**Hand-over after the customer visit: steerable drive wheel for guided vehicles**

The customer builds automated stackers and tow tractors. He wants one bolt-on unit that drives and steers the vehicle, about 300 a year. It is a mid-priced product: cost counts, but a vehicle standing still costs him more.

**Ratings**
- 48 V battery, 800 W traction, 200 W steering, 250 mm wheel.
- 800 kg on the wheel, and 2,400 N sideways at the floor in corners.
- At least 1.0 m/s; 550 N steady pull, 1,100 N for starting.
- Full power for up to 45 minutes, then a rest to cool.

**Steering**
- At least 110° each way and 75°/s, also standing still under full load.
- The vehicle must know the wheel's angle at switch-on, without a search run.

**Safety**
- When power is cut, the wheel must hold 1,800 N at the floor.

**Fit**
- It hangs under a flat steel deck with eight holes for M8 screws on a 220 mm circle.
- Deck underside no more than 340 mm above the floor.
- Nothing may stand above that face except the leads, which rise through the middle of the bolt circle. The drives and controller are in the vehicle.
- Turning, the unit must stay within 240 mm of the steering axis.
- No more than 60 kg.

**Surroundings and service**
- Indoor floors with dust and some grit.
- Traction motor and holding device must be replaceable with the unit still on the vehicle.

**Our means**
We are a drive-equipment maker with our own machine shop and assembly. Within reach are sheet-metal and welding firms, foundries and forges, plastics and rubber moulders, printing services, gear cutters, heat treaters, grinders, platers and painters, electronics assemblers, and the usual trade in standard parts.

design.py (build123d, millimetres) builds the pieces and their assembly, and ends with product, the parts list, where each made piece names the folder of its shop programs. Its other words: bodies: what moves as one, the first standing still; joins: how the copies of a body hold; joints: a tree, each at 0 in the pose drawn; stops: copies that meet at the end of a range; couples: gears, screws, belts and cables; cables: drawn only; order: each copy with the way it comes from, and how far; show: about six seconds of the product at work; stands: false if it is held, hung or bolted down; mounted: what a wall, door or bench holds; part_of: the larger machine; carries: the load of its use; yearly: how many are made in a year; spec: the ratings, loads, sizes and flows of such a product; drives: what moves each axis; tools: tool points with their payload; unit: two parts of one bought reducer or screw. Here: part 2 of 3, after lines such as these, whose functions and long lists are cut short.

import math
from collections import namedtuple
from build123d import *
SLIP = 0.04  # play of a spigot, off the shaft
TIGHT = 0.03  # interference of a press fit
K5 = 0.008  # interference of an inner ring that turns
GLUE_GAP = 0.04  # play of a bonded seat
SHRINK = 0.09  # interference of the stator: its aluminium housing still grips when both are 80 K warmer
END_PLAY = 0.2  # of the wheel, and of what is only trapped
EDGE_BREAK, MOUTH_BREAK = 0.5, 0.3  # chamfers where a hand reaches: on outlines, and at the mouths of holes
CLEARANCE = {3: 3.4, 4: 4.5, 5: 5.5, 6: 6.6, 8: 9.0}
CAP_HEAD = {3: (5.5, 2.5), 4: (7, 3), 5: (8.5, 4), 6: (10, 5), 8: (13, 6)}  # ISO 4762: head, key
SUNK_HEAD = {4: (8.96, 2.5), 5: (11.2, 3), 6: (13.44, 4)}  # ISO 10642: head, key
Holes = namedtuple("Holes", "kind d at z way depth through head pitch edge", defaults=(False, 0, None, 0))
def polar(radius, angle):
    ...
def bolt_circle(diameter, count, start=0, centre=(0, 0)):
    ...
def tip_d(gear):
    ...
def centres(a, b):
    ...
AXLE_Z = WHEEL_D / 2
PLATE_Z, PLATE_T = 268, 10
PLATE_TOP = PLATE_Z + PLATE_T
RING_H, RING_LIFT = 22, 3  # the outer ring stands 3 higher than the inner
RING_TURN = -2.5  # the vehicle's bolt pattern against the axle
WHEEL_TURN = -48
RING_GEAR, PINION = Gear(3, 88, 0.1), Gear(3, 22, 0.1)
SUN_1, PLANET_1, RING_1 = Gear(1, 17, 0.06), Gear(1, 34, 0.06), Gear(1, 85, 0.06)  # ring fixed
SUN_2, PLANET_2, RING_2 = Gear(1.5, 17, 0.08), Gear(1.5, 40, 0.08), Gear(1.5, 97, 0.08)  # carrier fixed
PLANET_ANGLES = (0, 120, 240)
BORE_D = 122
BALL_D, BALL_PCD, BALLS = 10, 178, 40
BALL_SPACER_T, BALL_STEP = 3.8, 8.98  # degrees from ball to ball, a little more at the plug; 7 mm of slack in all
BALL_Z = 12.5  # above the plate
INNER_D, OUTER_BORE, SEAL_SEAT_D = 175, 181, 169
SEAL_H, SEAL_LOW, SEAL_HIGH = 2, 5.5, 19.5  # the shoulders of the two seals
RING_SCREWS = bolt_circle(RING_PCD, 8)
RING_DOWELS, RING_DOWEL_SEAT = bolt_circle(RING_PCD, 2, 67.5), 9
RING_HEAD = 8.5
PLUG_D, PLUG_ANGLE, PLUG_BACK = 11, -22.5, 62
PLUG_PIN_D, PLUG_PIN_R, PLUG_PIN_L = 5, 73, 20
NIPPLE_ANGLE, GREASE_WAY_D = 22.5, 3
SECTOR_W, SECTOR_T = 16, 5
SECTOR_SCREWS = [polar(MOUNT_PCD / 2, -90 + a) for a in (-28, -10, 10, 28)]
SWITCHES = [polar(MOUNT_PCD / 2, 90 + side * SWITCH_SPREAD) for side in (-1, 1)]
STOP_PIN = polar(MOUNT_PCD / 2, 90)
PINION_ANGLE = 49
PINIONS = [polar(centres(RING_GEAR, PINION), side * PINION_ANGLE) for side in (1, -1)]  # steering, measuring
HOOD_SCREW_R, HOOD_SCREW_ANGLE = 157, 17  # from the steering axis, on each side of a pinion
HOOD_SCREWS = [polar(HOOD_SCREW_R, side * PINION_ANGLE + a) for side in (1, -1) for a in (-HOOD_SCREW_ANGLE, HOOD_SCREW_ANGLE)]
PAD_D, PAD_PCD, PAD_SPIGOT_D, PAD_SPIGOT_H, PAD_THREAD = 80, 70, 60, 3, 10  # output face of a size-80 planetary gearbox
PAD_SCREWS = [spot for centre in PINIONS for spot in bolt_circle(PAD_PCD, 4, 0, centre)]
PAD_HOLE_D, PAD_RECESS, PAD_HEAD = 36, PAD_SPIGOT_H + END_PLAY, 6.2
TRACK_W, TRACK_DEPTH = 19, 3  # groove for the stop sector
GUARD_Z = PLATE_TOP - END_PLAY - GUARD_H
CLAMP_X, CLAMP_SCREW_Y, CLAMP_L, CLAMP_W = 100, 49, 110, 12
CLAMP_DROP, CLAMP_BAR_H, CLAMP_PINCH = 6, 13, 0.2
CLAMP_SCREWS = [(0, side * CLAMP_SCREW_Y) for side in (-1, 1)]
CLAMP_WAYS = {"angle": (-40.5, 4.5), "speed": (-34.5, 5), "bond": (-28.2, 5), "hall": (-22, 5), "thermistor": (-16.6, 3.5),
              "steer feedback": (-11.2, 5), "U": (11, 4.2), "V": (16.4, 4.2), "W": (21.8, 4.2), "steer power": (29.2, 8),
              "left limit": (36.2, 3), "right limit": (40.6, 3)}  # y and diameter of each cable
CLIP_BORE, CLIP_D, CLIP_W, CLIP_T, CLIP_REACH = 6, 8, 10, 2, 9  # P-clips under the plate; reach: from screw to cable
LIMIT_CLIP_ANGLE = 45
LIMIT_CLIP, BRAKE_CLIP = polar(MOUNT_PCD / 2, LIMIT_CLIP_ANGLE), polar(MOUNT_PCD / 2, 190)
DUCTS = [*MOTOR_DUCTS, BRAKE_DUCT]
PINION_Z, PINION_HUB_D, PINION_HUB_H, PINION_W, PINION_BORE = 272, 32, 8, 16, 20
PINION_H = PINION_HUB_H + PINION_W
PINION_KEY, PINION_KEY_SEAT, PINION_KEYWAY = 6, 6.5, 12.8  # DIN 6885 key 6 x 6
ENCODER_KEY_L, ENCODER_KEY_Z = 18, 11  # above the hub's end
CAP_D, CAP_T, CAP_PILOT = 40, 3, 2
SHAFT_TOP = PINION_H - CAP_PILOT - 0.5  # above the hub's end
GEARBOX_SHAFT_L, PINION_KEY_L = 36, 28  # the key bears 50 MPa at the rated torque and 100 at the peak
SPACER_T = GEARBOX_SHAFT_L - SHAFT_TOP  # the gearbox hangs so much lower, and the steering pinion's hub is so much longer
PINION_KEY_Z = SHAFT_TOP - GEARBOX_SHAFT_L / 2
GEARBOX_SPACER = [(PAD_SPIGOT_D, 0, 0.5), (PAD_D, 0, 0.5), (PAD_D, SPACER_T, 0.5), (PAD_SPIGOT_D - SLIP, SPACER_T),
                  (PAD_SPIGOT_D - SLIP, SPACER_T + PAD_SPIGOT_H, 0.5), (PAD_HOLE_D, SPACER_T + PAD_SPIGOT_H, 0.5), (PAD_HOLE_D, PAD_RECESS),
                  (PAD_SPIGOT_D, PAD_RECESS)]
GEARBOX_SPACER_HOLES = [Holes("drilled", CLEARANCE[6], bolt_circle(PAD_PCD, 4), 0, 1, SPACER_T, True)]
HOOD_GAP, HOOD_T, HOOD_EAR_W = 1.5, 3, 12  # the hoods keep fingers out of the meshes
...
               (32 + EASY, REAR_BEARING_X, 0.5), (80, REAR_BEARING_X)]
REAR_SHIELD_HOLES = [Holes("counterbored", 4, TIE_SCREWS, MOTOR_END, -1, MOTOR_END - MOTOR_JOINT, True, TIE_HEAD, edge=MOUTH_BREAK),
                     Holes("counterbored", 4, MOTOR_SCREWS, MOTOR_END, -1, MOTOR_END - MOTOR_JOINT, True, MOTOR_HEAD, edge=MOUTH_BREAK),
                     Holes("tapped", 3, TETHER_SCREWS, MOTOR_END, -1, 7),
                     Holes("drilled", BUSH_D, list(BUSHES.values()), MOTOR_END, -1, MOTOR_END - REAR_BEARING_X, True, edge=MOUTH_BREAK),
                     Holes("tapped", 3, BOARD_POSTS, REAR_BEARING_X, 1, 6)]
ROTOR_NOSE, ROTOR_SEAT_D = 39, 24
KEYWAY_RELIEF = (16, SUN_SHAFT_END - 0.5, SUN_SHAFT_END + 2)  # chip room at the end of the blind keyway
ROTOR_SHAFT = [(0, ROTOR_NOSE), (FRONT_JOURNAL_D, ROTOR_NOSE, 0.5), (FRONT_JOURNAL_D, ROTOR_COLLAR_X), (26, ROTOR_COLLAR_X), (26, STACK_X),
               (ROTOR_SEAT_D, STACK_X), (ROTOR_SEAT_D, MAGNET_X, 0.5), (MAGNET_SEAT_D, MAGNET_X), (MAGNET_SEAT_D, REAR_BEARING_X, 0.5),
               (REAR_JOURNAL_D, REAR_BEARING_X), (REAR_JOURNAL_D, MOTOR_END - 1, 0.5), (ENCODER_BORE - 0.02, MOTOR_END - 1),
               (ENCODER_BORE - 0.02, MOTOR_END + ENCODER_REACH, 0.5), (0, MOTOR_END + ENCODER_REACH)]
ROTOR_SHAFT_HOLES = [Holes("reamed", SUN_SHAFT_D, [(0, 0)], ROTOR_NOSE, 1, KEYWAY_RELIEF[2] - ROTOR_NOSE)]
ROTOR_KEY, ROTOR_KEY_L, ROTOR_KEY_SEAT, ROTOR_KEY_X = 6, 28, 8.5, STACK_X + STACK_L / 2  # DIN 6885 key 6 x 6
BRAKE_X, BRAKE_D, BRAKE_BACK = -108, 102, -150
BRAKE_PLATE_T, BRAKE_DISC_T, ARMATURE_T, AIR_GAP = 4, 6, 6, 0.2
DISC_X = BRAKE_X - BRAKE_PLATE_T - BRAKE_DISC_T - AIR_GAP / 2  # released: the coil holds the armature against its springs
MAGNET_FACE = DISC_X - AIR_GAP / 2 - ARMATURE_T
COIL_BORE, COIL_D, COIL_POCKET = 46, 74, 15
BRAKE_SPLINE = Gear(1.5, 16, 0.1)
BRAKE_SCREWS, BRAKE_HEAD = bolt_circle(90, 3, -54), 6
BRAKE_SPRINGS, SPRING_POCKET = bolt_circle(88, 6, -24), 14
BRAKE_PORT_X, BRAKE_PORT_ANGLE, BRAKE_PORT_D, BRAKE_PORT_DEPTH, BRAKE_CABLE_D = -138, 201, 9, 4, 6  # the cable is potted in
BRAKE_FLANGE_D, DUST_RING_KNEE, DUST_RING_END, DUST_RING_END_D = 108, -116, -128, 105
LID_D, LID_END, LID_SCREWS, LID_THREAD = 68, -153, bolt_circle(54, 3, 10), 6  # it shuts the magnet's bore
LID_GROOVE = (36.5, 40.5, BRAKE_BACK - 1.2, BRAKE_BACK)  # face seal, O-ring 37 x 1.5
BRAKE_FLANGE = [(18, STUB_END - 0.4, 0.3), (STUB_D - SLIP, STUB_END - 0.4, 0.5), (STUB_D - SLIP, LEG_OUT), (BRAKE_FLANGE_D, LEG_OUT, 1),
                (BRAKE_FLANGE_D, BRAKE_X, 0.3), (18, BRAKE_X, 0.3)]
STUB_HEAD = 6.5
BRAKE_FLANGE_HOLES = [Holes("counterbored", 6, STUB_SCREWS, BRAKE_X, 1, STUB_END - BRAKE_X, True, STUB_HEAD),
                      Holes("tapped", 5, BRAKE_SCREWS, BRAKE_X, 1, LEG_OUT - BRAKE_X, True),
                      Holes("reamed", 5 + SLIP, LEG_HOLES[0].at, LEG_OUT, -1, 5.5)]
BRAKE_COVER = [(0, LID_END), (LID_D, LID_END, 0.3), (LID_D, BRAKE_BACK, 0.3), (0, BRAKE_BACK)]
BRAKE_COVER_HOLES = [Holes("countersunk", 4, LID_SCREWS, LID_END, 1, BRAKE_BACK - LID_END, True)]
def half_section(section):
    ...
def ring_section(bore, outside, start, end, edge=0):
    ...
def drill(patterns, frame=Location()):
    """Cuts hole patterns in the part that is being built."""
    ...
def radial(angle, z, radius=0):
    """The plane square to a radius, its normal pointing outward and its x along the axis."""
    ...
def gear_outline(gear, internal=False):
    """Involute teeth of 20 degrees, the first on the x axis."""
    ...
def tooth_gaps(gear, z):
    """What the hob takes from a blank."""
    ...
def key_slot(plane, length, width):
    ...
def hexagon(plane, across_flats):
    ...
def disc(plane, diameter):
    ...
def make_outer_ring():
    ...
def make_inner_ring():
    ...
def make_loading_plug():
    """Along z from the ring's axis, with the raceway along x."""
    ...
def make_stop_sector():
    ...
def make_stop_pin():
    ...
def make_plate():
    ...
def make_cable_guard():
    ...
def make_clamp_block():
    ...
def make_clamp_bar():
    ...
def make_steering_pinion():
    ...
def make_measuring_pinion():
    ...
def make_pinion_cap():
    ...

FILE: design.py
def make_mesh_hood():
    """Its origin lies on the steering axis and its pinion on x; the ring's teeth pass its open side."""
    pinion_x = centres(RING_GEAR, PINION)
    ear_x, ear_y = polar(HOOD_SCREW_R, HOOD_SCREW_ANGLE)
    with BuildPart() as hood:
        revolve(Pos(pinion_x, 0, 0) * half_section(MESH_HOOD), Axis((pinion_x, 0, 0), (0, 0, 1)))
        with BuildSketch():
            with Locations((ear_x, 0)):
                SlotOverall(2 * ear_y + HOOD_EAR_W, HOOD_EAR_W, rotation=90)
            with Locations((pinion_x, 0)):
                Circle(HOOD_ROOM_D / 2 + 1, mode=Mode.SUBTRACT)
        extrude(amount=HOOD_T)
        Cylinder(tip_d(RING_GEAR) / 2 + HOOD_GAP, 3 * HOOD_H, mode=Mode.SUBTRACT)
        drill([Holes("drilled", CLEARANCE[5], [(ear_x, -ear_y), (ear_x, ear_y)], HOOD_T, -1, HOOD_T, True)])
    return hood.part


def make_gearbox_spacer():
    with BuildPart() as spacer:
        revolve(half_section(GEARBOX_SPACER), Axis.Z)
        drill(GEARBOX_SPACER_HOLES)
    return spacer.part


def make_encoder_housing():
    with BuildPart() as housing:
        revolve(half_section(ENCODER_HOUSING), Axis.Z)
        drill(ENCODER_HOUSING_HOLES)
    return housing.part


def make_encoder_shaft():
    with BuildPart() as shaft:
        revolve(half_section(ENCODER_SHAFT), Axis.Z)
        extrude(key_slot(radial(0, ENCODER_KEY_Z, PINION_KEY_SEAT), ENCODER_KEY_L, PINION_KEY), PINION_KEY, mode=Mode.SUBTRACT)
        drill(SHAFT_END_HOLE)
    return shaft.part


# ================================================================ bracket
LEG_FRAME = Pos(0, 0, -AXLE_DROP) * Rot(0, 90, 0)  # the axle's frame in the bracket


def leg_outline(x):
    """Upright sides that run at 45 degrees into the nose round the axle."""
    apex = -AXLE_DROP - LEG_NOSE_R * math.sqrt(2)
    with BuildSketch(Plane.YZ.offset(x)) as sketch:
        Polygon((-LEG_TOP_HALF, -FLANGE_T), (-LEG_KNEE_HALF, apex + LEG_KNEE_HALF), (0, apex), (LEG_KNEE_HALF, apex + LEG_KNEE_HALF),
                (LEG_TOP_HALF, -FLANGE_T), align=None)
        nose, knees = sketch.vertices().group_by(Axis.Y)[:2]
        fillet(nose, LEG_NOSE_R)
        fillet(sketch.vertices().filter_by_position(Axis.Y, knees[0].Y - 1, knees[0].Y + 1), LEG_KNEE_R)
    return sketch.sketch


def bracket_casting(top=0):
    """Flange, haunches and leg, parted at the flange's underside, with machining stock on the leg's outer face and, as top, on the flange."""
    slope, depth = math.tan(math.radians(DRAFT)), AXLE_DROP + LEG_NOSE_R - FLANGE_T + 1
    out = LEG_OUT - FACE_STOCK - depth * slope
    with BuildPart() as leg:
        extrude(leg_outline(out), LEG_IN - out, dir=(1, 0, 0))
        with BuildSketch(Plane.XZ):
            Polygon((LEG_IN, -FLANGE_T), (out, -FLANGE_T), (LEG_OUT - FACE_STOCK, -FLANGE_T - depth), (LEG_IN - depth * slope, -FLANGE_T - depth), align=None)
        extrude(amount=FLANGE_D, both=True, mode=Mode.INTERSECT)
    with BuildPart() as casting:
        with BuildSketch(Plane.XY.offset(-FLANGE_T)) as flange:
            Circle(FLANGE_D / 2)
            with Locations((out, 0)):
                Rectangle(-out, 2 * FLANGE_TAB_HALF, align=(Align.MIN, Align.CENTER))
        extrude(amount=-HAUNCH_H, taper=DRAFT)
        with BuildSketch(Plane.XZ):
            Polygon((HAUNCH_FROM, HAUNCH_Z), (FLANGE_D, HAUNCH_Z), (FLANGE_D, -FLANGE_T), (HAUNCH_TO, -FLANGE_T), align=None)
        extrude(amount=FLANGE_D, both=True, mode=Mode.SUBTRACT)
        add(leg.part)
        root = casting.edges().filter_by(GeomType.LINE).filter_by_position(Axis.Z, HAUNCH_Z - 0.1, HAUNCH_Z + 0.1)
        fillet([e for e in root if abs(e.center().Y) < LEG_TOP_HALF + 0.5 and out + 1 < e.center().X < LEG_IN], CAST_FILLET)
        extrude(disc(Plane.XY.offset(-FLANGE_T), CAST_BORE), -HAUNCH_H - CAST_FILLET, taper=-DRAFT, mode=Mode.SUBTRACT)
        add(leg.part)  # the cast bore parts the two haunches, and leaves the leg whole
        extrude(flange.sketch, FLANGE_T + top, taper=DRAFT)
    return casting.part


def leg_face(bracket):
    return bracket.faces().filter_by(Plane.YZ).sort_by(Axis.X)[0]


def faced_bracket():
    """The casting with its leg faced and pocketed, and the edges of that face broken."""
    with BuildPart() as bracket:
        add(bracket_casting())
        with Locations((LEG_OUT, 0, 0)):
            Box(FLANGE_T, FLANGE_D, 2 * PLATE_Z, align=(Align.MAX, Align.CENTER, Align.CENTER), mode=Mode.SUBTRACT)
        with BuildSketch(Plane.YZ.offset(LEG_OUT)):
            with Locations(*POCKETS):
                RectangleRounded(POCKET_W, POCKET_H, POCKET_R)
        extrude(amount=POCKET_DEPTH, mode=Mode.SUBTRACT)
        chamfer([e for wire in leg_face(bracket).inner_wires() for e in wire.edges()], EDGE_BREAK)
        chamfer(leg_face(bracket).outer_wire().edges(), LEG_BREAK)
    return bracket.part


def make_bracket():
    with BuildPart() as bracket:
        add(faced_bracket())
        extrude(disc(Plane.XY, BORE_D), -BRACKET_BORE_DEPTH, mode=Mode.SUBTRACT)
        seat = [(0, LEG_OUT), (STUB_D + 1, LEG_OUT), (STUB_D, LEG_OUT + 0.5), (STUB_D, LEG_SEAT - 0.8), (STUB_D + 1.6, LEG_SEAT),
                (SEAT_FACE_D, LEG_SEAT), (SEAT_FACE_D, LEG_IN), (0, LEG_IN)]
        revolve(LEG_FRAME * half_section(seat), Axis((0, 0, -AXLE_DROP), (1, 0, 0)), mode=Mode.SUBTRACT)
        with Locations(LEG_FRAME * Pos(0, 0, LEG_OUT) * Rot(0, 0, STUB_KEY_ANGLE)):
            Box(STUB_KEYWAY, STUB_KEY, LEG_IN - LEG_OUT, align=(Align.MIN, Align.CENTER, Align.MIN), mode=Mode.SUBTRACT)
        for duct in DUCTS:
            with Locations((duct.side * BORE_D / 2, duct.y, 0)):
                Box(BORE_D, duct.width, duct.depth, align=(Align.CENTER, Align.CENTER, Align.MAX), mode=Mode.SUBTRACT)
        drill(BRACKET_HOLES)
        drill(LEG_HOLES, LEG_FRAME)
    return bracket.part


# ================================================================ reducer
def make_spindle():
    """The axle and the fixed carrier of the second stage."""
    with BuildPart() as spindle:
        revolve(half_section(SPINDLE), Axis.Z)
        with BuildSketch(Plane.XY.offset(CAGE_LEFT)):
            with Locations(*PINS_2):
                Circle(PLANET_ROOM_D / 2)
        extrude(amount=CAGE_RIGHT - CAGE_LEFT, mode=Mode.SUBTRACT)
        extrude(key_slot(radial(STUB_KEY_ANGLE, STUB_KEY_X, STUB_KEY_SEAT), STUB_KEY_L, STUB_KEY), STUB_KEY_H, mode=Mode.SUBTRACT)
        drill(SPINDLE_HOLES)
    return spindle.part


def make_carrier_plate():
    with BuildPart() as plate:
        revolve(half_section(CARRIER_PLATE), Axis.Z)
        drill(CARRIER_PLATE_HOLES)
    return plate.part


def make_first_ring_gear():
    with BuildPart() as ring:
        revolve(half_section(FIRST_RING), Axis.Z)
        drill(FIRST_RING_HOLES)
        extrude(gear_outline(RING_1, internal=True), CASE_END, dir=(0, 0, 1), mode=Mode.SUBTRACT)
    return ring.part


def make_second_ring_gear():
    with BuildPart() as ring:
        revolve(half_section(SECOND_RING), Axis.Z)
        drill(SECOND_RING_HOLES)
        extrude(gear_outline(RING_2, internal=True), SIDE, both=True, mode=Mode.SUBTRACT)
    return ring.part


def make_first_planet():
    with BuildPart() as planet:
        revolve(half_section(FIRST_PLANET), Axis.Z)
        extrude(tooth_gaps(PLANET_1, 0), PLANET_1_W, mode=Mode.SUBTRACT)
    return planet.part


def make_second_planet():
    with BuildPart() as planet:
        revolve(half_section(SECOND_PLANET), Axis.Z)
        extrude(tooth_gaps(PLANET_2, 0), PLANET_2_W, mode=Mode.SUBTRACT)
    return planet.part


def make_planet_pin():
    with BuildPart() as pin:
        revolve(half_section(PLANET_PIN), Axis.Z)
    return pin.part


def carrier_spline():
    """The second sun's own teeth, with their tips turned down."""
    with BuildSketch() as sketch:
        add(gear_outline(SUN_2._replace(backlash=SUN_2.backlash - SPLINE_PLAY)))
        Circle(SPLINE_D / 2, mode=Mode.INTERSECT)
    return sketch.sketch


def make_first_carrier():
    with BuildPart() as carrier:
        revolve(half_section(CARRIER), Axis.Z)
        drill(CARRIER_HOLES)
        extrude(carrier_spline(), CARRIER_FACE, dir=(0, 0, 1), mode=Mode.SUBTRACT)
    return carrier.part


def make_second_sun():
    with BuildPart() as sun:
        revolve(half_section(SECOND_SUN), Axis.Z)
        extrude(tooth_gaps(SUN_2, PLANET_2_X), CARRIER_FACE - PLANET_2_X, mode=Mode.SUBTRACT)
    return sun.part


def make_sun_shaft():
    """Carries the first sun, and runs on through the wheel to the brake."""
    with BuildPart() as shaft:
        revolve(half_section(SUN_SHAFT), Axis.Z)
        extrude(tooth_gaps(SUN_1, SUN_1_X), SUN_1_END - SUN_1_X, mode=Mode.SUBTRACT)
        revolve(ring_section(CLIP_GROOVE[0], tip_d(SUN_1), *CLIP_GROOVE[1:]), Axis.Z, mode=Mode.SUBTRACT)
        for x in (BRAKE_KEY_X, SUN_KEY_X):
            extrude(key_slot(radial(0, x, SUN_KEY_SEAT), SUN_KEY_L, SUN_KEY), SUN_KEY, mode=Mode.SUBTRACT)
        drill(SUN_SHAFT_HOLES)
    return shaft.part


# ================================================================ wheel
def make_hub():
    with BuildPart() as hub:
        revolve(half_section(HUB), Axis.Z)
        drill(HUB_HOLES)
    return hub.part


def make_tread():
    with BuildPart() as tread:
        revolve(half_section(TREAD), Axis.Z)
    return tread.part


def make_hub_cover():
    with BuildPart() as cover:
        revolve(half_section(HUB_COVER), Axis.Z)
        revolve(ring_section(COVER_GROOVE[0], HUB_D, *COVER_GROOVE[1:]), Axis.Z, mode=Mode.SUBTRACT)
        drill(HUB_COVER_HOLES)
    return cover.part


# ================================================================ traction motor and brake housing
def make_front_shield():
    with BuildPart() as shield:
        revolve(half_section(FRONT_SHIELD), Axis.Z)
        drill(FRONT_SHIELD_HOLES)
    return shield.part


def make_motor_housing():
    port = radial(BREATHER_ANGLE, BREATHER_X, PORT_FLAT)
    with BuildPart() as housing:
        revolve(half_section(MOTOR_HOUSING), Axis.Z)
        drill(MOTOR_HOUSING_HOLES)
        extrude(disc(port, PORT_FLAT_D), 5, mode=Mode.SUBTRACT)
        drill(BREATHER_HOLE, port.location)
        extrude(disc(radial(STATOR_ANGLE, STATOR_PIN_X), STATOR_PIN_HOLE), MOTOR_D, mode=Mode.SUBTRACT)
    return housing.part


def make_rear_shield():
    port = radial(GLAND_ANGLE, GLAND_X, PORT_FLAT)
    with BuildPart() as shield:
        revolve(half_section(REAR_SHIELD), Axis.Z)
        drill(REAR_SHIELD_HOLES)
        drill([Holes("drilled", PLUG_ROOM_D, [BUSHES["hall"]], REAR_BEARING_X, 1, PLUG_ROOM)])
        extrude(disc(port, PORT_FLAT_D), 5, mode=Mode.SUBTRACT)
        drill(GLAND_HOLE, port.location)
    return shield.part


def make_rotor_shaft():
    with BuildPart() as shaft:
        revolve(half_section(ROTOR_SHAFT), Axis.Z)
        drill(ROTOR_SHAFT_HOLES)
        revolve(ring_section(0, *KEYWAY_RELIEF), Axis.Z, mode=Mode.SUBTRACT)
        Box(SUN_KEYWAY, SUN_KEY, SUN_SHAFT_END, align=(Align.MIN, Align.CENTER, Align.MIN), mode=Mode.SUBTRACT)
        with Locations((MAGNET_FLAT, 0, MAGNET_X)):
            Box(MAGNET_SEAT_D, MAGNET_SEAT_D, REAR_BEARING_X - MAGNET_X, align=(Align.MIN, Align.CENTER, Align.MIN), mode=Mode.SUBTRACT)
        extrude(key_slot(radial(0, ROTOR_KEY_X, ROTOR_KEY_SEAT), ROTOR_KEY_L, ROTOR_KEY), ROTOR_KEY, mode=Mode.SUBTRACT)
    return shaft.part


BOARD_OUTLINE = [(BOARD_NEAR, -BOARD_HALF), (BOARD_FAR - BOARD_CORNER, -BOARD_HALF), (BOARD_FAR, BOARD_CORNER - BOARD_HALF),
                 (BOARD_FAR, BOARD_HALF - BOARD_CORNER), (BOARD_FAR - BOARD_CORNER, BOARD_HALF), (BOARD_NEAR, BOARD_HALF)]


def make_hall_board():
    with BuildPart() as board:
        with BuildSketch():
            Polygon(*BOARD_OUTLINE, align=None)
            with Locations(*BOARD_SCREWS):
                Circle(1.6, mode=Mode.SUBTRACT)
        extrude(amount=BOARD_T)
    return board.part


def make_brake_flange():
    with BuildPart() as flange:
        revolve(half_section(BRAKE_FLANGE), Axis.Z)
        drill(BRAKE_FLANGE_HOLES)
    return flange.part

def make_brake_cover():
    with BuildPart() as cover:
        revolve(half_section(BRAKE_COVER), Axis.Z)
        revolve(ring_section(*LID_GROOVE), Axis.Z, mode=Mode.SUBTRACT)
        drill(BRAKE_COVER_HOLES)
    return cover.part


# ================================================================ bought parts
def turned(section):
    with BuildPart() as part:
        revolve(half_section(section), Axis.Z)
    return part.part


def sleeve(bore, outside, length, edge=0):
    with BuildPart() as part:
        revolve(ring_section(bore, outside, 0, length, edge), Axis.Z)
    return part.part


def cap_screw(d, length):
    head, key = CAP_HEAD[d]
    with BuildPart() as screw:
        revolve(half_section([(0, -length), (d, -length, d / 10), (d, 0), (head, 0), (head, d, d / 10), (0, d)]), Axis.Z)
        extrude(hexagon(Plane.XY.offset(d), key), -0.55 * d, mode=Mode.SUBTRACT)
    return screw.part


def sunk_screw(d, length):
    head, key = SUNK_HEAD[d]
    with BuildPart() as screw:
        revolve(half_section([(0, -length), (d, -length, d / 10), (d, (d - head) / 2), (head, 0), (0, 0)]), Axis.Z)
        extrude(hexagon(Plane.XY, key), -0.44 * d, mode=Mode.SUBTRACT)
    return screw.part


def set_screw(d, length):
    with BuildPart() as screw:
        revolve(half_section([(0, -length), (d, -length, 0.35), (d, 0), (0, 0)]), Axis.Z)
        extrude(hexagon(Plane.XY, d / 2), -d / 2, mode=Mode.SUBTRACT)
    return screw.part


def dowel(d, length):
    return turned([(0, 0), (d, 0, d / 10), (d, length, d / 10), (0, length)])


def parallel_key(width, height, length):
    with BuildPart() as key:
        extrude(key_slot(Plane.XY, length, width), height)
    return key.part


def bearing(bore, outside, width):
    """Inner ring, and outer ring with its seals and its row of balls."""
    split, ball = bore + 0.32 * (outside - bore), 0.3 * (outside - bore)
    with BuildPart() as inner:
        revolve(half_section([(bore, 0, 0.3), (split, 0), (split, width), (bore, width, 0.3)]), Axis.Z)
        with Locations((0, 0, width / 2)):
            Torus((bore + outside) / 4, ball / 2 + 0.05, mode=Mode.SUBTRACT)
    with BuildPart() as outer:
        revolve(half_section([(split + 0.5, 0), (outside, 0, 0.3), (outside, width, 0.3), (split + 0.5, width)]), Axis.Z)
        with Locations((0, 0, width / 2)):
            Torus((bore + outside) / 4, ball / 2)
    return inner.part, outer.part


def shaft_seal(bore, outside, width):
    """Its lip points to +z; its rubber case is 0.2 over the bore that takes it."""
    web, case = width / 4, outside + 0.2
    return turned([(bore + 1.5, 0), (case, 0, 0.3), (case, width, 0.3), (outside - 3, width), (outside - 3, web), (bore + 3.5, web),
                   (bore + 3.5, width - 1), (bore + 1, width - 1), (bore - 0.2, width - 2)])


def o_ring(bore, cord):
    with BuildPart() as ring:
        Torus((bore + cord) / 2, cord / 2)
    return ring.part


def ball():
    with BuildPart() as part:
        Sphere(BALL_D / 2)
    return part.part


def ball_spacer():
    """Lies along y between two balls; its cupped faces are drawn flat"""
    with BuildPart() as spacer:
        Cylinder(4.7, BALL_SPACER_T, rotation=(90, 0, 0))
    return spacer.part


def slewing_seal():
    return turned([(SEAL_SEAT_D + SLIP, 0, 0.5), (INNER_D + 1, 0), (OUTER_BORE + 0.7, SEAL_H - 0.8), (OUTER_BORE + 0.7, SEAL_H),
                   (SEAL_SEAT_D + SLIP, SEAL_H)])


def grease_nipple():
    with BuildPart() as nipple:
        revolve(half_section([(2, -5.5), (6, -5.5, 0.5), (6, 0), (6.5, 0), (6.5, 3), (4.5, 5), (6.5, 7.5, -1), (4, 10), (2, 10)]), Axis.Z)
        extrude(hexagon(Plane.XY, 7), 3)
    return nipple.part


def screw_plug(d, length, head_d, head_h, key):
    with BuildPart() as plug:
        revolve(half_section([(0, -length), (d, -length, 0.6), (d, 0), (head_d, 0), (head_d, head_h, -head_h / 3), (0, head_h)]), Axis.Z)
        extrude(hexagon(Plane.XY.offset(head_h), key), -4, mode=Mode.SUBTRACT)
    return plug.part


def cable_gland():
    with BuildPart() as gland:
        extrude(hexagon(Plane.XY, 19), 4)
        extrude(hexagon(Plane.XY.offset(6), 19), 9)
        revolve(half_section([(0, -8), (16, -8, 0.6), (16, 15), (18.5, 15), (18.5, 20, -4), (0, 20)]), Axis.Z)
        Hole(5)
    return gland.part


def cable_bush(wall, bore):
    """Its barb springs out behind the wall."""
    return turned([(bore, -wall - 1.2), (BUSH_D - 0.4, -wall - 1.2), (BUSH_D + 1, -wall), (BUSH_D + 0.2, -wall), (BUSH_D + 0.2, 0), (11, 0), (11, 2.5, -1),
                   (bore, 2.5)])


def cable_tie():
    """Closed round two leads that run along z."""
    with BuildPart() as tie:
        with BuildSketch():
            SlotOverall(12.4, 6.6)
            with Locations((7, 2)):
                Rectangle(4, 4)
            with Locations((10, 3)):
                Rectangle(8, 1)
            SlotOverall(10.4, 4.6, mode=Mode.SUBTRACT)
        extrude(amount=1.25, both=True)
    return tie.part


def cable_clip():
    """Its tab lies on z = 0, and its loop runs along y."""
    with BuildPart() as clip:
        with BuildSketch(Plane.XZ):
            with Locations((-CLIP_W / 2, 0)):
                Rectangle(CLIP_REACH + CLIP_W / 2, CLIP_T, align=(Align.MIN, Align.MIN))
            with Locations((CLIP_REACH, CLIP_D / 2)):
                Circle(CLIP_D / 2)
                Circle(CLIP_BORE / 2, mode=Mode.SUBTRACT)
        extrude(amount=CLIP_W / 2, both=True)
        Hole(CLEARANCE[5] / 2)
    return clip.part


def circlip():
    """Its lugs are left out"""
    with BuildPart() as ring:
        revolve(ring_section(CLIP_GROOVE[0], 15, 0, 1), Axis.Z, 340)
    return ring.part


def encoder_outlet():
    with BuildPart() as outlet:
        extrude(hexagon(Plane.XY, 8), OUTLET_L / 2)
        revolve(ring_section(0, 7, 0, OUTLET_L), Axis.Z)
        Hole(CLAMP_WAYS["angle"][1] / 2)
    return outlet.part


def limit_switch():
    """Its sensing face lies on z = 0."""
    return turned([(0, -32), (6, -32), (6, -28), (8, -28, 0.3), (8, 0, 0.3), (0, 0)])


def thin_nut():
    with BuildPart() as nut:
        extrude(hexagon(Plane.XY, 13), 4)
        Hole(4)
    return nut.part


def encoder_tether():
    with BuildPart() as tether:
        with BuildSketch(Plane.XZ):
            for side in (-1, 1):
                Polygon(*[(side * r, z) for r, z in ((28.5, 0), (28.5, TETHER_T), (18 + TETHER_T, TETHER_T), (18 + TETHER_T, TETHER_H), (0, TETHER_H),
                                                     (0, TETHER_H - TETHER_T), (18, TETHER_H - TETHER_T), (18, 0))][::side], align=None)
        extrude(amount=6, both=True)
        extrude(disc(Plane.XY.offset(TETHER_H - TETHER_T), 34), TETHER_T)
        Hole(11)
        with Locations(*TETHER_SCREWS):
            Hole(CLEARANCE[3] / 2)
    return tether.part


def encoder_flange():
    return turned([(14.1, TETHER_H), (ENCODER_D, TETHER_H, 0.5), (ENCODER_D, ENCODER_FLANGE_TOP), (14.1, ENCODER_FLANGE_TOP)])


def encoder_case():
    return turned([(14.1, ENCODER_FLANGE_TOP), (ENCODER_D, ENCODER_FLANGE_TOP, 0.3), (ENCODER_D, ENCODER_TOP, -1.5), (0, ENCODER_TOP), (0, 31), (14.1, 31)])


def encoder_collar():
    with BuildPart() as collar:
        revolve(half_section([(ENCODER_BORE, 3, 0.3), (20, 3, 0.5), (20, 10), (14, 10), (14, 30), (ENCODER_BORE, 30)]), Axis.Z)
        extrude(disc(radial(90, ENCODER_SET_Z), 3), 10, mode=Mode.SUBTRACT)
    return collar.part


def gearbox_flange(z):
    with BuildSketch(Plane.XY.offset(z)) as sketch:
        Rectangle(PAD_D, PAD_D, rotation=45)
        Circle(GEARBOX_CORNER_D / 2, mode=Mode.INTERSECT)
    return sketch.sketch


def gearbox_case():
    with BuildPart() as case:
        revolve(half_section([(0, -GEARBOX_L), (PAD_D - 1, -GEARBOX_L), (PAD_D - 1, GEARBOX_SEAM), (PAD_D, GEARBOX_SEAM, 0.3), (PAD_D, 0, 0.5),
                              (PAD_SPIGOT_D - SLIP, 0), (PAD_SPIGOT_D - SLIP, PAD_SPIGOT_H, 0.5), (0, PAD_SPIGOT_H)]), Axis.Z)
        extrude(gearbox_flange(-GEARBOX_L), GEARBOX_FLANGE_T)
        Hole(12.55)
        drill([Holes("tapped", 6, bolt_circle(PAD_PCD, 4), 0, -1, PAD_THREAD)])
    return case.part


def gearbox_adaptor():
    with BuildPart() as adaptor:
        extrude(gearbox_flange(0), ADAPTOR_T)
        revolve(half_section([(0, 0), (51, 0), (50, 0.5), (50, 3.5), (28, 3.5), (28, ADAPTOR_T), (0, ADAPTOR_T)]), Axis.Z, mode=Mode.SUBTRACT)
        drill([Holes("tapped", 5, SERVO_SCREWS, 0, 1, ADAPTOR_T, True)])
    return adaptor.part


def gearbox_output():
    foot = SERVO_Z + 34 - PINION_Z
    with BuildPart() as shaft:
        revolve(half_section([(0, foot), (25, foot), (25, -SPACER_T), (PINION_BORE + K5, -SPACER_T), (PINION_BORE + K5, SHAFT_TOP, 0.5),
                              (0, SHAFT_TOP)]), Axis.Z)
        extrude(key_slot(radial(0, PINION_KEY_Z, PINION_KEY_SEAT), PINION_KEY_L, PINION_KEY), PINION_KEY, mode=Mode.SUBTRACT)
        drill(SHAFT_END_HOLE)
    return shaft.part


def gearbox_input():
    with BuildPart() as hub:
        revolve(half_section([(14, 8, 0.5), (25, 8), (25, 33.5), (0, 33.5), (0, 30), (14, 30)]), Axis.Z)
        Box(9.3, 5, 30, align=(Align.MIN, Align.CENTER, Align.MIN), mode=Mode.SUBTRACT)
    return hub.part


def servo_case():
    with BuildPart() as case:
        with BuildSketch():
            RectangleRounded(SERVO_W, SERVO_W, 4, rotation=45)
        extrude(amount=-SERVO_L)
        with BuildSketch(Plane.XY.offset(-SERVO_FLANGE_T)):
            with Locations(*bolt_circle(73, 4)):
                Circle(7)
        extrude(amount=SERVO_FLANGE_T - SERVO_L, mode=Mode.SUBTRACT)
        revolve(half_section([(0, 0), (50 - SLIP, 0), (50 - SLIP, 3, 0.5), (0, 3)]), Axis.Z)
        for z in SERVO_OUTLETS:
            with BuildSketch(radial(-45, z, SERVO_W / 2)):
                RectangleRounded(18, 22, 3)
            extrude(amount=8)
        revolve(half_section([(0, 3), (14.1, 3), (14.1, -16), (31, -16), (31, -62), (0, -62)]), Axis.Z, mode=Mode.SUBTRACT)
        drill([Holes("drilled", CLEARANCE[5], SERVO_SCREWS, 0, -1, SERVO_FLANGE_T, True)])
    return case.part


def servo_rotor():
    """With the key that comes in its shaft."""
    with BuildPart() as shaft:
        revolve(half_section([(0, -61.5), (30, -61.5), (30, -16.5), (14, -16.5), (14, 30, 0.5), (0, 30)]), Axis.Z)
        extrude(key_slot(radial(0, 18, 4), 20, 5), 5)
    return shaft.part


def stator():
    """Twelve slots in the stack, a locating groove behind the first, and a winding head at each end."""
    head = lambda z, way: [(54, z), (81, z), (81, z + way * WINDING_H, -4), (54, z + way * WINDING_H, -4)]
    with BuildPart() as core:
        revolve(ring_section(STATOR_BORE, STATOR_D + SHRINK, 0, STACK_L, 0.3), Axis.Z)
        with Locations((STATOR_PIN_R - 0.3, 0)):
            Box(STATOR_PIN_L, STATOR_PIN_D + SLIP, STACK_L, align=(Align.MIN, Align.CENTER, Align.MIN), mode=Mode.SUBTRACT)
        with PolarLocations(STATOR_BORE / 2, 12):
            Box(4, 2.5, STACK_L, align=(Align.CENTER, Align.CENTER, Align.MIN), mode=Mode.SUBTRACT)
        revolve(half_section(head(0, -1)), Axis.Z)
        revolve(half_section(head(STACK_L, 1)), Axis.Z)
    return core.part


def rotor():
    """Eight magnets on a keyed steel sleeve."""
    with BuildPart() as core:
        revolve(ring_section(ROTOR_SEAT_D - TIGHT, STATOR_BORE - 1, 0, STACK_L, 0.3), Axis.Z)
        with PolarLocations(STATOR_BORE / 2, 8):
            Box(7, 2, STACK_L, align=(Align.CENTER, Align.CENTER, Align.MIN), mode=Mode.SUBTRACT)
        Box(ROTOR_KEY_SEAT + ROTOR_KEY + 0.3, ROTOR_KEY, STACK_L, align=(Align.MIN, Align.CENTER, Align.MIN), mode=Mode.SUBTRACT)
    return core.part


def hall_magnet():
    """Its poles are magnetised to the flat of its bore."""
    with BuildPart() as ring:
        revolve(ring_section(MAGNET_SEAT_D + GLUE_GAP, 42, 0, 4, 0.3), Axis.Z)
        with Locations((MAGNET_FLAT + GLUE_GAP, 0)):
            Box(3, MAGNET_SEAT_D / 2, 4, align=(Align.MIN, Align.CENTER, Align.MIN))
    return ring.part


def hall_socket():
    with BuildPart() as socket:
        Box(4.5, 11.9, 6, align=(Align.CENTER, Align.CENTER, Align.MIN))
        with Locations((0, 0, 1.5)):
            Box(3.5, 10.9, 6, align=(Align.CENTER, Align.CENTER, Align.MIN), mode=Mode.SUBTRACT)
        with Locations((2, 0, 1.5)):
            Box(1, 7, 6, align=(Align.CENTER, Align.CENTER, Align.MIN), mode=Mode.SUBTRACT)
    return socket.part


def hall_plug():
    with BuildPart() as plug:
        Box(3.5, 10.95, 6.5, align=(Align.CENTER, Align.CENTER, Align.MIN))
        with Locations((2, 0, 0)):
            Box(0.5, 6.8, 6.5, align=(Align.CENTER, Align.CENTER, Align.MIN))
    return plug.part


def brake_magnet():
    port = radial(BRAKE_PORT_ANGLE, BRAKE_PORT_X, BRAKE_D / 2)
    with BuildPart() as magnet:
        revolve(half_section([(30, BRAKE_BACK, 0.5), (BRAKE_D, BRAKE_BACK, -3), (BRAKE_D, MAGNET_FACE, 0.5), (30, MAGNET_FACE, 0.5)]), Axis.Z)
        revolve(ring_section(COIL_BORE, COIL_D, MAGNET_FACE - COIL_POCKET, MAGNET_FACE), Axis.Z, mode=Mode.SUBTRACT)
        drill([Holes("drilled", 9, BRAKE_SCREWS, BRAKE_BACK, 1, BRAKE_HEAD),
               Holes("drilled", CLEARANCE[5], BRAKE_SCREWS, BRAKE_BACK, 1, MAGNET_FACE - BRAKE_BACK),
               Holes("drilled", 7.4, BRAKE_SPRINGS, MAGNET_FACE, -1, SPRING_POCKET), Holes("tapped", 4, LID_SCREWS, BRAKE_BACK, 1, LID_THREAD)])
        extrude(disc(port, BRAKE_PORT_D), -BRAKE_PORT_DEPTH, mode=Mode.SUBTRACT)
        extrude(disc(port, BRAKE_CABLE_D), (COIL_D - BRAKE_D) / 2 - 1, mode=Mode.SUBTRACT)
    return magnet.part


def brake_bush():
    return turned([(BRAKE_CABLE_D, -BRAKE_PORT_DEPTH), (BRAKE_PORT_D + 0.2, -BRAKE_PORT_DEPTH, 0.3), (BRAKE_PORT_D + 0.2, 0), (12, 0), (9, 8, -1),
                   (BRAKE_CABLE_D, 8)])


def brake_dust_ring():
    """Stretched over end plate and magnet, and clear of the armature; it rolls back for the feeler gauge."""
    lip, room, plate_face = BRAKE_D - 0.4, BRAKE_D + 1.5, BRAKE_X - BRAKE_PLATE_T
    return turned([(lip, BRAKE_X), (BRAKE_FLANGE_D, BRAKE_X), (BRAKE_FLANGE_D, DUST_RING_KNEE), (DUST_RING_END_D, DUST_RING_END, 0.5), (lip, DUST_RING_END),
                   (lip, MAGNET_FACE - 0.5), (room, MAGNET_FACE), (room, plate_face), (lip, plate_face + 0.5)])


def brake_disc_plate(bore, thickness, hole):
    with BuildPart() as plate:
        revolve(ring_section(bore, BRAKE_D, 0, thickness, 0.3), Axis.Z)
        with Locations(*BRAKE_SCREWS):
            Hole(hole / 2)
    return plate.part


def brake_disc():
    with BuildPart() as lining:
        revolve(half_section([(20, 1), (54, 1), (54, 0), (77, 0), (77, BRAKE_DISC_T), (54, BRAKE_DISC_T), (54, BRAKE_DISC_T - 1), (20, BRAKE_DISC_T - 1)]), Axis.Z)
        extrude(gear_outline(BRAKE_SPLINE._replace(backlash=0)), BRAKE_DISC_T, dir=(0, 0, 1), mode=Mode.SUBTRACT)
    return lining.part


def brake_hub():
    with BuildPart() as hub:
        revolve(ring_section(SUN_SHAFT_D, tip_d(BRAKE_SPLINE), 0, BRAKE_HUB_L), Axis.Z)
        extrude(tooth_gaps(BRAKE_SPLINE, 0), BRAKE_HUB_L, mode=Mode.SUBTRACT)
        Box(SUN_KEYWAY, SUN_KEY, BRAKE_HUB_L, align=(Align.MIN, Align.CENTER, Align.MIN), mode=Mode.SUBTRACT)
    return hub.part


# ================================================================ places
def meshed(gear, turn, toward, mate):
    """How far the mate is turned, if it lies in the direction toward from a gear that is turned by turn."""
    return toward + 180 + 180 / mate.teeth - (turn - toward) * gear.teeth / mate.teeth


def in_ring(ring, turn, toward, planet):
    return toward + (turn - toward) * ring.teeth / planet.teeth


def axle(x=0, spot=(0, 0), turn=0, back=False):
    """A place on the axle; back: the piece's z points away from the motor."""
    return Pos(0, 0, AXLE_Z) * Rot(0, 90, 0) * Rot(0, 0, turn) * Pos(*spot, x) * Rot(180 if back else 0, 0, 0)


def upright(z, spot=(0, 0), turn=0, down=False):
    return Pos(*spot, z) * Rot(0, 0, turn) * Rot(180 if down else 0, 0, 0)


PINION_TURNS = [meshed(RING_GEAR, RING_TURN, side * PINION_ANGLE, PINION) for side in (1, -1)]
PLANET_2_TURNS = [in_ring(RING_2, WHEEL_TURN, a, PLANET_2) for a in PLANET_ANGLES]
CARRIER_TURN = meshed(PLANET_2, PLANET_2_TURNS[0], 180, SUN_2)
PLANET_1_SPOTS = [polar(centres(SUN_1, PLANET_1), CARRIER_TURN + a) for a in PLANET_ANGLES]
PLANET_1_TURNS = [in_ring(RING_1, 0, CARRIER_TURN + a, PLANET_1) for a in PLANET_ANGLES]
ROTOR_TURN = meshed(PLANET_1, PLANET_1_TURNS[0], CARRIER_TURN + 180, SUN_1)
BALL_ANGLES = [PLUG_ANGLE, *[PLUG_ANGLE + 180 + (k - BALLS / 2) * BALL_STEP for k in range(1, BALLS)]]
SPACER_ANGLES = [PLUG_ANGLE + 180 + (k + 0.5 - BALLS / 2) * BALL_STEP for k in range(BALLS)]
OUTER = upright(PLATE_TOP + RING_LIFT, turn=RING_TURN)
STEER_SHAFT, ANGLE_SHAFT = [upright(PINION_Z, spot, turn) for spot, turn in zip(PINIONS, PINION_TURNS)]
PINION_PLACES = (STEER_SHAFT, ANGLE_SHAFT)
SERVO = upright(SERVO_Z, PINIONS[0])
ROTOR, WHEEL, FIRST_STAGE = axle(turn=ROTOR_TURN), axle(turn=WHEEL_TURN), axle(turn=CARRIER_TURN)
SPEED_ENCODER = axle(MOTOR_END)
ANGLE_ENCODER = upright(HOUSING_Z + HOUSING_RECESS, PINIONS[1], down=True)
ENCODERS = (SPEED_ENCODER, ANGLE_ENCODER)
BOARD = axle(BOARD_X, turn=BOARD_ANGLE)
GLAND = axle() * radial(GLAND_ANGLE, GLAND_X, PORT_FLAT).location
BREATHER = axle() * radial(BREATHER_ANGLE, BREATHER_X, PORT_FLAT).location
BRAKE_PORT = axle() * radial(BRAKE_PORT_ANGLE, BRAKE_PORT_X, BRAKE_D / 2).location
STATOR_PIN = axle() * radial(STATOR_ANGLE, STATOR_PIN_X, STATOR_PIN_R).location
ANGLE_OUTLET = ANGLE_ENCODER * Pos(*OUTLET, ENCODER_TOP)
CLIPS = [upright(PLATE_Z, LIMIT_CLIP, LIMIT_CLIP_ANGLE + 180, down=True), upright(PLATE_Z, BRAKE_CLIP, -90, down=True)]
NIPPLE = upright(PLATE_TOP) * radial(NIPPLE_ANGLE, BALL_Z, BORE_D / 2 - 0.1).location * Rot(180, 0, 0)
CLAMP_Z = PLATE_Z - CLAMP_DROP
TRACK_Z = PLATE_TOP - TRACK_DEPTH  # the switches are set flush with it, 1 mm under the sector

if __name__ == "__main__":
    screw_m3x6, screw_m3x16 = cap_screw(3, 6), cap_screw(3, 16)
    screw_m4x10, screw_m4x20, screw_m4x30, screw_m4x100 = cap_screw(4, 10), cap_screw(4, 20), cap_screw(4, 30), cap_screw(4, 100)
    screw_m5x8, screw_m5x12, screw_m5x16 = cap_screw(5, 8), cap_screw(5, 12), cap_screw(5, 16)
    screw_m5x25, screw_m5x45 = cap_screw(5, 25), cap_screw(5, 45)
    screw_m6x12, screw_m6x20, screw_m6x25, screw_m6x30 = cap_screw(6, 12), cap_screw(6, 20), cap_screw(6, 25), cap_screw(6, 30)
    screw_m8x35, screw_m8x60 = cap_screw(8, 35), cap_screw(8, 60)
    sunk_m4x8, sunk_m5x12, sunk_m6x16, grub = sunk_screw(4, 8), sunk_screw(5, 12), sunk_screw(6, 16), set_screw(3, 6)
    ring_dowel, case_dowel, second_pin = dowel(8, 28), dowel(4, 12), dowel(PIN_2_D, PIN_2_L)
    inner_6004, outer_6004 = bearing(20, 42, 12)
    inner_6002, outer_6002 = bearing(15, 32, 9)
    inner_6801, outer_6801 = bearing(12, 21, 5)
    inner_6012, outer_6012 = bearing(60, 95, 18)
    inner_6822, outer_6822 = bearing(110, 140, 16)
    steel_ball, spacer, lip, switch, nut = ball(), ball_spacer(), slewing_seal(), limit_switch(), thin_nut()
    mesh_hood = make_mesh_hood()
    pinion_cap, sun_key, clip = make_pinion_cap(), parallel_key(SUN_KEY, SUN_KEY, SUN_KEY_L), cable_clip()
    first_planet, second_planet, planet_pin = make_first_planet(), make_second_planet(), make_planet_pin()
    first_needles, second_needles = sleeve(PIN_1_D + SLIP, PLANET_1_BORE, PLANET_1_W, 0.3), sleeve(PIN_2_D + SLIP, PLANET_2_BORE, PLANET_2_W, 0.3)
    first_washer, second_washer = sleeve(PIN_1_D + 0.2, 15, WASHER_T), sleeve(PIN_2_D + 0.2, 29, WASHER_T)
    tether, board_spacer, screw_seal = encoder_tether(), sleeve(3.2, 6, BOARD_SPACER), sleeve(8.05, 14, SCREW_SEAL_T)
    brake_spring, brake_sleeve = sleeve(4.6, 7, SPRING_POCKET), sleeve(5.2, 8, BRAKE_X - BRAKE_PLATE_T - MAGNET_FACE)

    assembly = Compound(children=[
        OUTER * make_outer_ring(),  # Outer ring-1
        OUTER * Pos(0, 0, -SECTOR_T) * make_stop_sector(),  # Stop sector-1
        *[OUTER * upright(-SECTOR_T, spot, down=True) * sunk_m5x12 for spot in SECTOR_SCREWS],  # Sector screw
        upright(PLATE_TOP) * make_inner_ring(),  # Inner ring-1
        *[upright(PLATE_TOP + BALL_Z, polar(BALL_PCD / 2, a)) * steel_ball for a in BALL_ANGLES],  # Ball
        *[upright(PLATE_TOP + BALL_Z, polar(BALL_PCD / 2, a), a) * spacer for a in SPACER_ANGLES],  # Ball spacer
        upright(PLATE_TOP + BALL_Z, turn=PLUG_ANGLE + 90) * Rot(90, 0, 0) * make_loading_plug(),  # Loading plug-1
        upright(PLATE_TOP + RING_H - PLUG_PIN_L, polar(PLUG_PIN_R, PLUG_ANGLE)) * dowel(PLUG_PIN_D, PLUG_PIN_L),  # Plug pin-1
        NIPPLE * grease_nipple(),  # Grease nipple-1
        upright(PLATE_TOP + SEAL_HIGH) * lip,  # Slewing seal-1
        upright(PLATE_TOP + SEAL_LOW, down=True) * lip,  # Slewing seal-2
        *[upright(PLATE_TOP + RING_H - RING_HEAD, spot) * screw_m8x35 for spot in RING_SCREWS],  # Ring screw
        *[upright(PLATE_Z - RING_DOWEL_SEAT, spot) * ring_dowel for spot in RING_DOWELS],  # Ring dowel

        upright(PLATE_Z) * make_plate(),  # Plate-1
        upright(PLATE_Z) * make_bracket(),  # Bracket-1
        upright(GUARD_Z) * make_cable_guard(),  # Cable guard-1
        upright(TRACK_Z, STOP_PIN) * make_stop_pin(),  # Stop pin-1
        *[upright(TRACK_Z, spot) * switch for spot in SWITCHES],  # Limit switch
        *[upright(PLATE_Z - 4, spot) * nut for spot in SWITCHES],  # Switch nut
        upright(CLAMP_Z, (CLAMP_X, 0), down=True) * make_clamp_block(),  # Clamp block-1
        upright(CLAMP_Z, (CLAMP_X, 0)) * make_clamp_bar(),  # Clamp bar-1
        Pos(-27, 3.5, 303) * Rot(128, 0, 0) * Rot(0, 90, 0) * cable_tie(),  # Cable tie-1
        *[upright(CLAMP_Z - CLAMP_BAR_H, (CLAMP_X, y), down=True) * screw_m5x25 for _, y in CLAMP_SCREWS],  # Clamp screw
        *[place * clip for place in CLIPS],  # Cable clip
        *[place * Pos(0, 0, CLIP_T) * screw_m5x8 for place in CLIPS],  # Clip screw

        STEER_SHAFT * make_steering_pinion(),  # Steering pinion-1
        ANGLE_SHAFT * make_measuring_pinion(),  # Measuring pinion-1
        STEER_SHAFT * radial(0, PINION_KEY_Z, PINION_KEY_SEAT).location * parallel_key(PINION_KEY, PINION_KEY, PINION_KEY_L),  # Pinion key-1
        ANGLE_SHAFT * radial(0, ENCODER_KEY_Z, PINION_KEY_SEAT).location * parallel_key(PINION_KEY, PINION_KEY, ENCODER_KEY_L),  # Encoder key-1
        *[place * Pos(0, 0, PINION_H) * pinion_cap for place in PINION_PLACES],  # Pinion cap
        *[place * Pos(0, 0, PINION_H + CAP_T) * sunk_m6x16 for place in PINION_PLACES],  # Cap screw
        *[upright(PLATE_TOP, turn=side * PINION_ANGLE) * mesh_hood for side in (1, -1)],  # Mesh hood
        *[upright(PLATE_TOP + HOOD_T, spot) * screw_m5x12 for spot in HOOD_SCREWS],  # Hood screw
        *[upright(PLATE_TOP - PAD_HEAD, spot) * screw_m6x25 for spot in PAD_SCREWS[:4]],  # Gearbox screw
        *[upright(PLATE_TOP - PAD_HEAD, spot) * screw_m6x12 for spot in PAD_SCREWS[4:]],  # Pad screw
        upright(GEARBOX_Z, PINIONS[0]) * make_gearbox_spacer(),  # Gearbox spacer-1
        upright(GEARBOX_Z, PINIONS[0]) * gearbox_case(),  # Gearbox case-1
        SERVO * gearbox_adaptor(),  # Gearbox adaptor-1
        STEER_SHAFT * gearbox_output(),  # Gearbox output-1
        SERVO * gearbox_input(),  # Gearbox input-1
        SERVO * servo_case(),  # Steering motor-1
        SERVO * servo_rotor(),  # Steering rotor-1
        *[SERVO * upright(-SERVO_FLANGE_T, spot, down=True) * screw_m5x16 for spot in SERVO_SCREWS],  # Servo screw
        upright(HOUSING_Z, PINIONS[1]) * make_encoder_housing(),  # Encoder housing-1
        ANGLE_SHAFT * make_encoder_shaft(),  # Encoder shaft-1
        *[ANGLE_SHAFT * Pos(0, 0, SHAFT_SEAT + z) * inner_6004 for z in (0, 12)],  # Encoder bearing inner
        *[ANGLE_SHAFT * Pos(0, 0, SHAFT_SEAT + z) * outer_6004 for z in (0, 12)],  # Encoder bearing outer
        ANGLE_SHAFT * Pos(0, 0, -1) * sleeve(20.1, 26, 1),  # Pinion shim-1
        ANGLE_ENCODER * tether,  # Angle encoder tether-1
        ANGLE_ENCODER * encoder_flange(),  # Angle encoder flange-1
        ANGLE_ENCODER * encoder_case(),  # Angle encoder-1
        ANGLE_ENCODER * encoder_collar(),  # Angle encoder collar-1
        ANGLE_OUTLET * encoder_outlet(),  # Angle encoder outlet-1
        SPEED_ENCODER * tether,  # Speed encoder tether-1
        SPEED_ENCODER * encoder_flange(),  # Speed encoder flange-1
        SPEED_ENCODER * encoder_case(),  # Speed encoder-1
        SPEED_ENCODER * encoder_collar(),  # Speed encoder collar-1
        *[place * Pos(*spot, TETHER_T) * screw_m3x6 for place in ENCODERS for spot in TETHER_SCREWS],  # Tether screw
        *[place * radial(90, ENCODER_SET_Z, ENCODER_BORE / 2 + 6).location * grub for place in ENCODERS],  # Collar screw

        axle() * make_spindle(),  # Spindle-1
        axle() * radial(STUB_KEY_ANGLE, STUB_KEY_X, STUB_KEY_SEAT).location * parallel_key(STUB_KEY, STUB_KEY_H, STUB_KEY_L),  # Spindle key-1
        axle(CAGE_LEFT - 5.5) * shaft_seal(SUN_SHAFT_D, 22, 5),  # Brake seal-1
        axle(LEFT_BEARING_X + 18) * sleeve(60.1, 70, WHEEL_SHIM_T),  # Wheel shim-1
        axle(BRAKE_BEARING_END) * circlip(),  # Shaft circlip-1
        axle(STUB_END) * inner_6801,  # Brake bearing inner-1
        axle(STUB_END) * outer_6801,  # Brake bearing outer-1
        *[axle(CAGE_LEFT - PIN_2_SEAT, spot) * second_pin for spot in PINS_2],  # Second pin
        *[axle(PLANET_2_X, spot) * Rot(0, 0, turn) * second_planet for spot, turn in zip(PINS_2, PLANET_2_TURNS)],  # Second planet
        *[axle(PLANET_2_X, spot) * second_needles for spot in PINS_2],  # Second needle bearing
        *[axle(x, spot) * second_washer for x in (CAGE_LEFT, CAGE_RIGHT - WASHER_T) for spot in PINS_2],  # Second washer
        *[axle(CAGE_BACK + POST_HEAD, spot, back=True) * screw_m6x30 for spot in POST_SCREWS],  # Post screw
        axle() * make_carrier_plate(),  # Carrier plate-1
        axle() * make_first_ring_gear(),  # First ring gear-1
        *[axle(x - 6, spot) * case_dowel for x, spot in zip((RIGHT_BEARING_X, CASE_END), CASE_DOWEL + SHIELD_DOWEL)],  # Case dowel
        *[axle(CAGE_RIGHT + CASE_HEAD, spot, back=True) * screw_m5x12 for spot in CASE_SCREWS],  # Case screw
        FIRST_STAGE * make_second_sun(),  # Second sun-1
        axle(PLANET_2_X + 6) * sleeve(SUN_BUSH_BORE, SUN_2_BORE + TIGHT, 25, 0.2),  # Sun bush-1
        FIRST_STAGE * make_first_carrier(),  # First carrier-1
        *[axle(CARRIER_FACE, spot) * planet_pin for spot in PLANET_1_SPOTS],  # Planet pin
        *[axle(PLANET_1_X, spot) * Rot(0, 0, turn) * first_planet for spot, turn in zip(PLANET_1_SPOTS, PLANET_1_TURNS)],  # First planet
        *[axle(PLANET_1_X, spot) * first_needles for spot in PLANET_1_SPOTS],  # First needle bearing
        *[axle(CARRIER_FACE + x, spot) * first_washer for x in (0, PIN_1_L - WASHER_T) for spot in PLANET_1_SPOTS],  # First washer
        ROTOR * make_sun_shaft(),  # Sun shaft-1
        ROTOR * radial(0, SUN_KEY_X, SUN_KEY_SEAT).location * sun_key,  # Sun key-1
        axle(SUN_1_X - 0.5) * sleeve(SUN_SHAFT_D + 0.2, 18, 0.5),  # Sun shim-1
        axle(CAGE_LEFT) * sleeve(SUN_SHAFT_D + 0.2, 26, WASHER_T),  # Sun washer-1

        WHEEL * make_hub(),  # Hub-1
        WHEEL * make_tread(),  # Tread-1
        WHEEL * make_second_ring_gear(),  # Second ring gear-1
        WHEEL * make_hub_cover(),  # Hub cover-1
        WHEEL * Pos(*HUB_DOWEL[0], RING_2_X - 11) * dowel(8, 35),  # Hub dowel-1
        *[WHEEL * Pos(*spot, SIDE - HUB_HEAD - SCREW_SEAL_T) * screw_seal for spot in HUB_SCREWS],  # Screw seal
        *[WHEEL * Pos(*spot, SIDE - HUB_HEAD) * screw_m8x60 for spot in HUB_SCREWS],  # Hub screw
        WHEEL * Pos(*FILLER, SIDE) * screw_plug(10, 8, 14, 3, 5),  # Filler plug-1
        axle(sum(COVER_GROOVE[1:]) / 2) * o_ring(189, 3),  # Hub O-ring-1
        axle(LEFT_BEARING_X) * inner_6012,  # Left bearing inner-1
        axle(LEFT_BEARING_X) * outer_6012,  # Left bearing outer-1
        axle(RIGHT_BEARING_X + END_PLAY) * inner_6822,  # Right bearing inner-1
        axle(RIGHT_BEARING_X + END_PLAY) * outer_6822,  # Right bearing outer-1
        axle(HUB_NOSE) * shaft_seal(60, LEFT_SEAL_D, 7),  # Left seal-1
        axle(SIDE, back=True) * shaft_seal(CASE_D, COVER_SEAL_D, 7),  # Right seal-1

        axle() * make_front_shield(),  # Front shield-1
        axle() * make_motor_housing(),  # Motor housing-1
        axle() * make_rear_shield(),  # Rear shield-1
        *[axle(CASE_END + TIE_HEAD, spot, back=True) * screw_m4x20 for spot in TIE_SCREWS],  # Front screw

        *[axle(MOTOR_END - TIE_HEAD, spot) * screw_m4x30 for spot in TIE_SCREWS],  # Rear screw
        *[axle(MOTOR_END - MOTOR_HEAD, spot) * screw_m4x100 for spot in MOTOR_SCREWS],  # Motor screw
        axle(STACK_X, turn=STATOR_ANGLE) * stator(),  # Stator-1
        STATOR_PIN * dowel(STATOR_PIN_D, STATOR_PIN_L),  # Stator pin-1
        ROTOR * Pos(0, 0, STACK_X) * rotor(),  # Rotor-1
        ROTOR * make_rotor_shaft(),  # Rotor shaft-1
        ROTOR * radial(0, ROTOR_KEY_X, ROTOR_KEY_SEAT).location * parallel_key(ROTOR_KEY, ROTOR_KEY, ROTOR_KEY_L),  # Rotor key-1
        ROTOR * Pos(0, 0, MAGNET_X) * hall_magnet(),  # Hall magnet-1
        axle(MOTOR_SEAL_X + 5, back=True) * shaft_seal(20, 30, 5),  # Motor seal-1
        axle(FRONT_BEARING_X) * inner_6004,  # Front bearing inner-1
        axle(FRONT_BEARING_X) * outer_6004,  # Front bearing outer-1
        axle(REAR_BEARING_X) * inner_6002,  # Rear bearing inner-1
        axle(REAR_BEARING_X) * outer_6002,  # Rear bearing outer-1
        axle(REAR_FLOOR - WAVE_H) * sleeve(26, 31.5, WAVE_H),  # Wave washer-1
        BOARD * make_hall_board(),  # Hall board-1
        BOARD * Pos(BOARD_SOCKET_R, 0, BOARD_T) * hall_socket(),  # Hall socket-1
        BOARD * Pos(BOARD_SOCKET_R, 0, BOARD_T + 1.5) * hall_plug(),  # Hall plug-1
        *[BOARD * Pos(*spot, BOARD_T) * board_spacer for spot in BOARD_SCREWS],  # Board spacer
        *[BOARD * upright(0, spot, down=True) * screw_m3x16 for spot in BOARD_SCREWS],  # Board screw
        axle(MOTOR_END, BUSHES["hall"]) * cable_bush(MOTOR_END - REAR_BEARING_X - PLUG_ROOM, 4.8),  # Hall bush-1
        axle(MOTOR_END, BUSHES["bond"]) * cable_bush(MOTOR_END - REAR_BEARING_X, 4.8),  # Cable bush-1
        axle(MOTOR_END, BUSHES["thermistor"]) * cable_bush(MOTOR_END - REAR_BEARING_X, 2.8),  # Thermistor bush-1
        GLAND * cable_gland(),  # Cable gland-1
        BREATHER * screw_plug(12, 8, 22, 5, 6),  # Breather-1

        axle() * make_brake_flange(),  # Brake flange-1
        axle(LEG_OUT - 5, LEG_HOLES[0].at[0]) * dowel(5, 12),  # Flange dowel-1
        *[axle(BRAKE_X + STUB_HEAD, spot, back=True) * screw_m6x20 for spot in STUB_SCREWS],  # Spindle screw
        ROTOR * Pos(0, 0, BRAKE_HUB_X - BRAKE_HUB_L) * brake_hub(),  # Brake hub-1
        ROTOR * radial(0, BRAKE_KEY_X, SUN_KEY_SEAT).location * sun_key,  # Brake key-1
        axle(BRAKE_HUB_X) * sleeve(SUN_SHAFT_D, 15, HUB_SPACER_L, 0.3),  # Hub spacer-1
        axle(SUN_SHAFT_START - 2) * sleeve(4.3, 16, 2),  # Hub washer-1
        axle(SUN_SHAFT_START - 2, back=True) * screw_m4x10,  # Hub washer screw-1
        axle(BRAKE_X - BRAKE_PLATE_T) * brake_disc_plate(44, BRAKE_PLATE_T, CLEARANCE[5]),  # Brake plate-1
        ROTOR * Pos(0, 0, DISC_X) * brake_disc(),  # Brake disc-1
        axle(MAGNET_FACE) * brake_disc_plate(32, ARMATURE_T, 8.2),  # Brake armature-1
        axle() * brake_magnet(),  # Brake magnet-1
        axle(MAGNET_FACE - COIL_POCKET) * sleeve(COIL_BORE + GLUE_GAP, COIL_D - GLUE_GAP, COIL_POCKET - 1),  # Brake coil-1
        *[axle(MAGNET_FACE - SPRING_POCKET, spot) * brake_spring for spot in BRAKE_SPRINGS],  # Brake spring
        *[axle(MAGNET_FACE, spot) * brake_sleeve for spot in BRAKE_SCREWS],  # Brake sleeve
        *[axle(BRAKE_BACK + BRAKE_HEAD, spot, back=True) * screw_m5x45 for spot in BRAKE_SCREWS],  # Brake screw
        axle() * make_brake_cover(),  # Brake cover-1
        axle(sum(LID_GROOVE[2:]) / 2) * o_ring(37, 1.5),  # Cover O-ring-1
        axle() * brake_dust_ring(),  # Brake dust ring-1
        BRAKE_PORT * brake_bush(),  # Brake bush-1
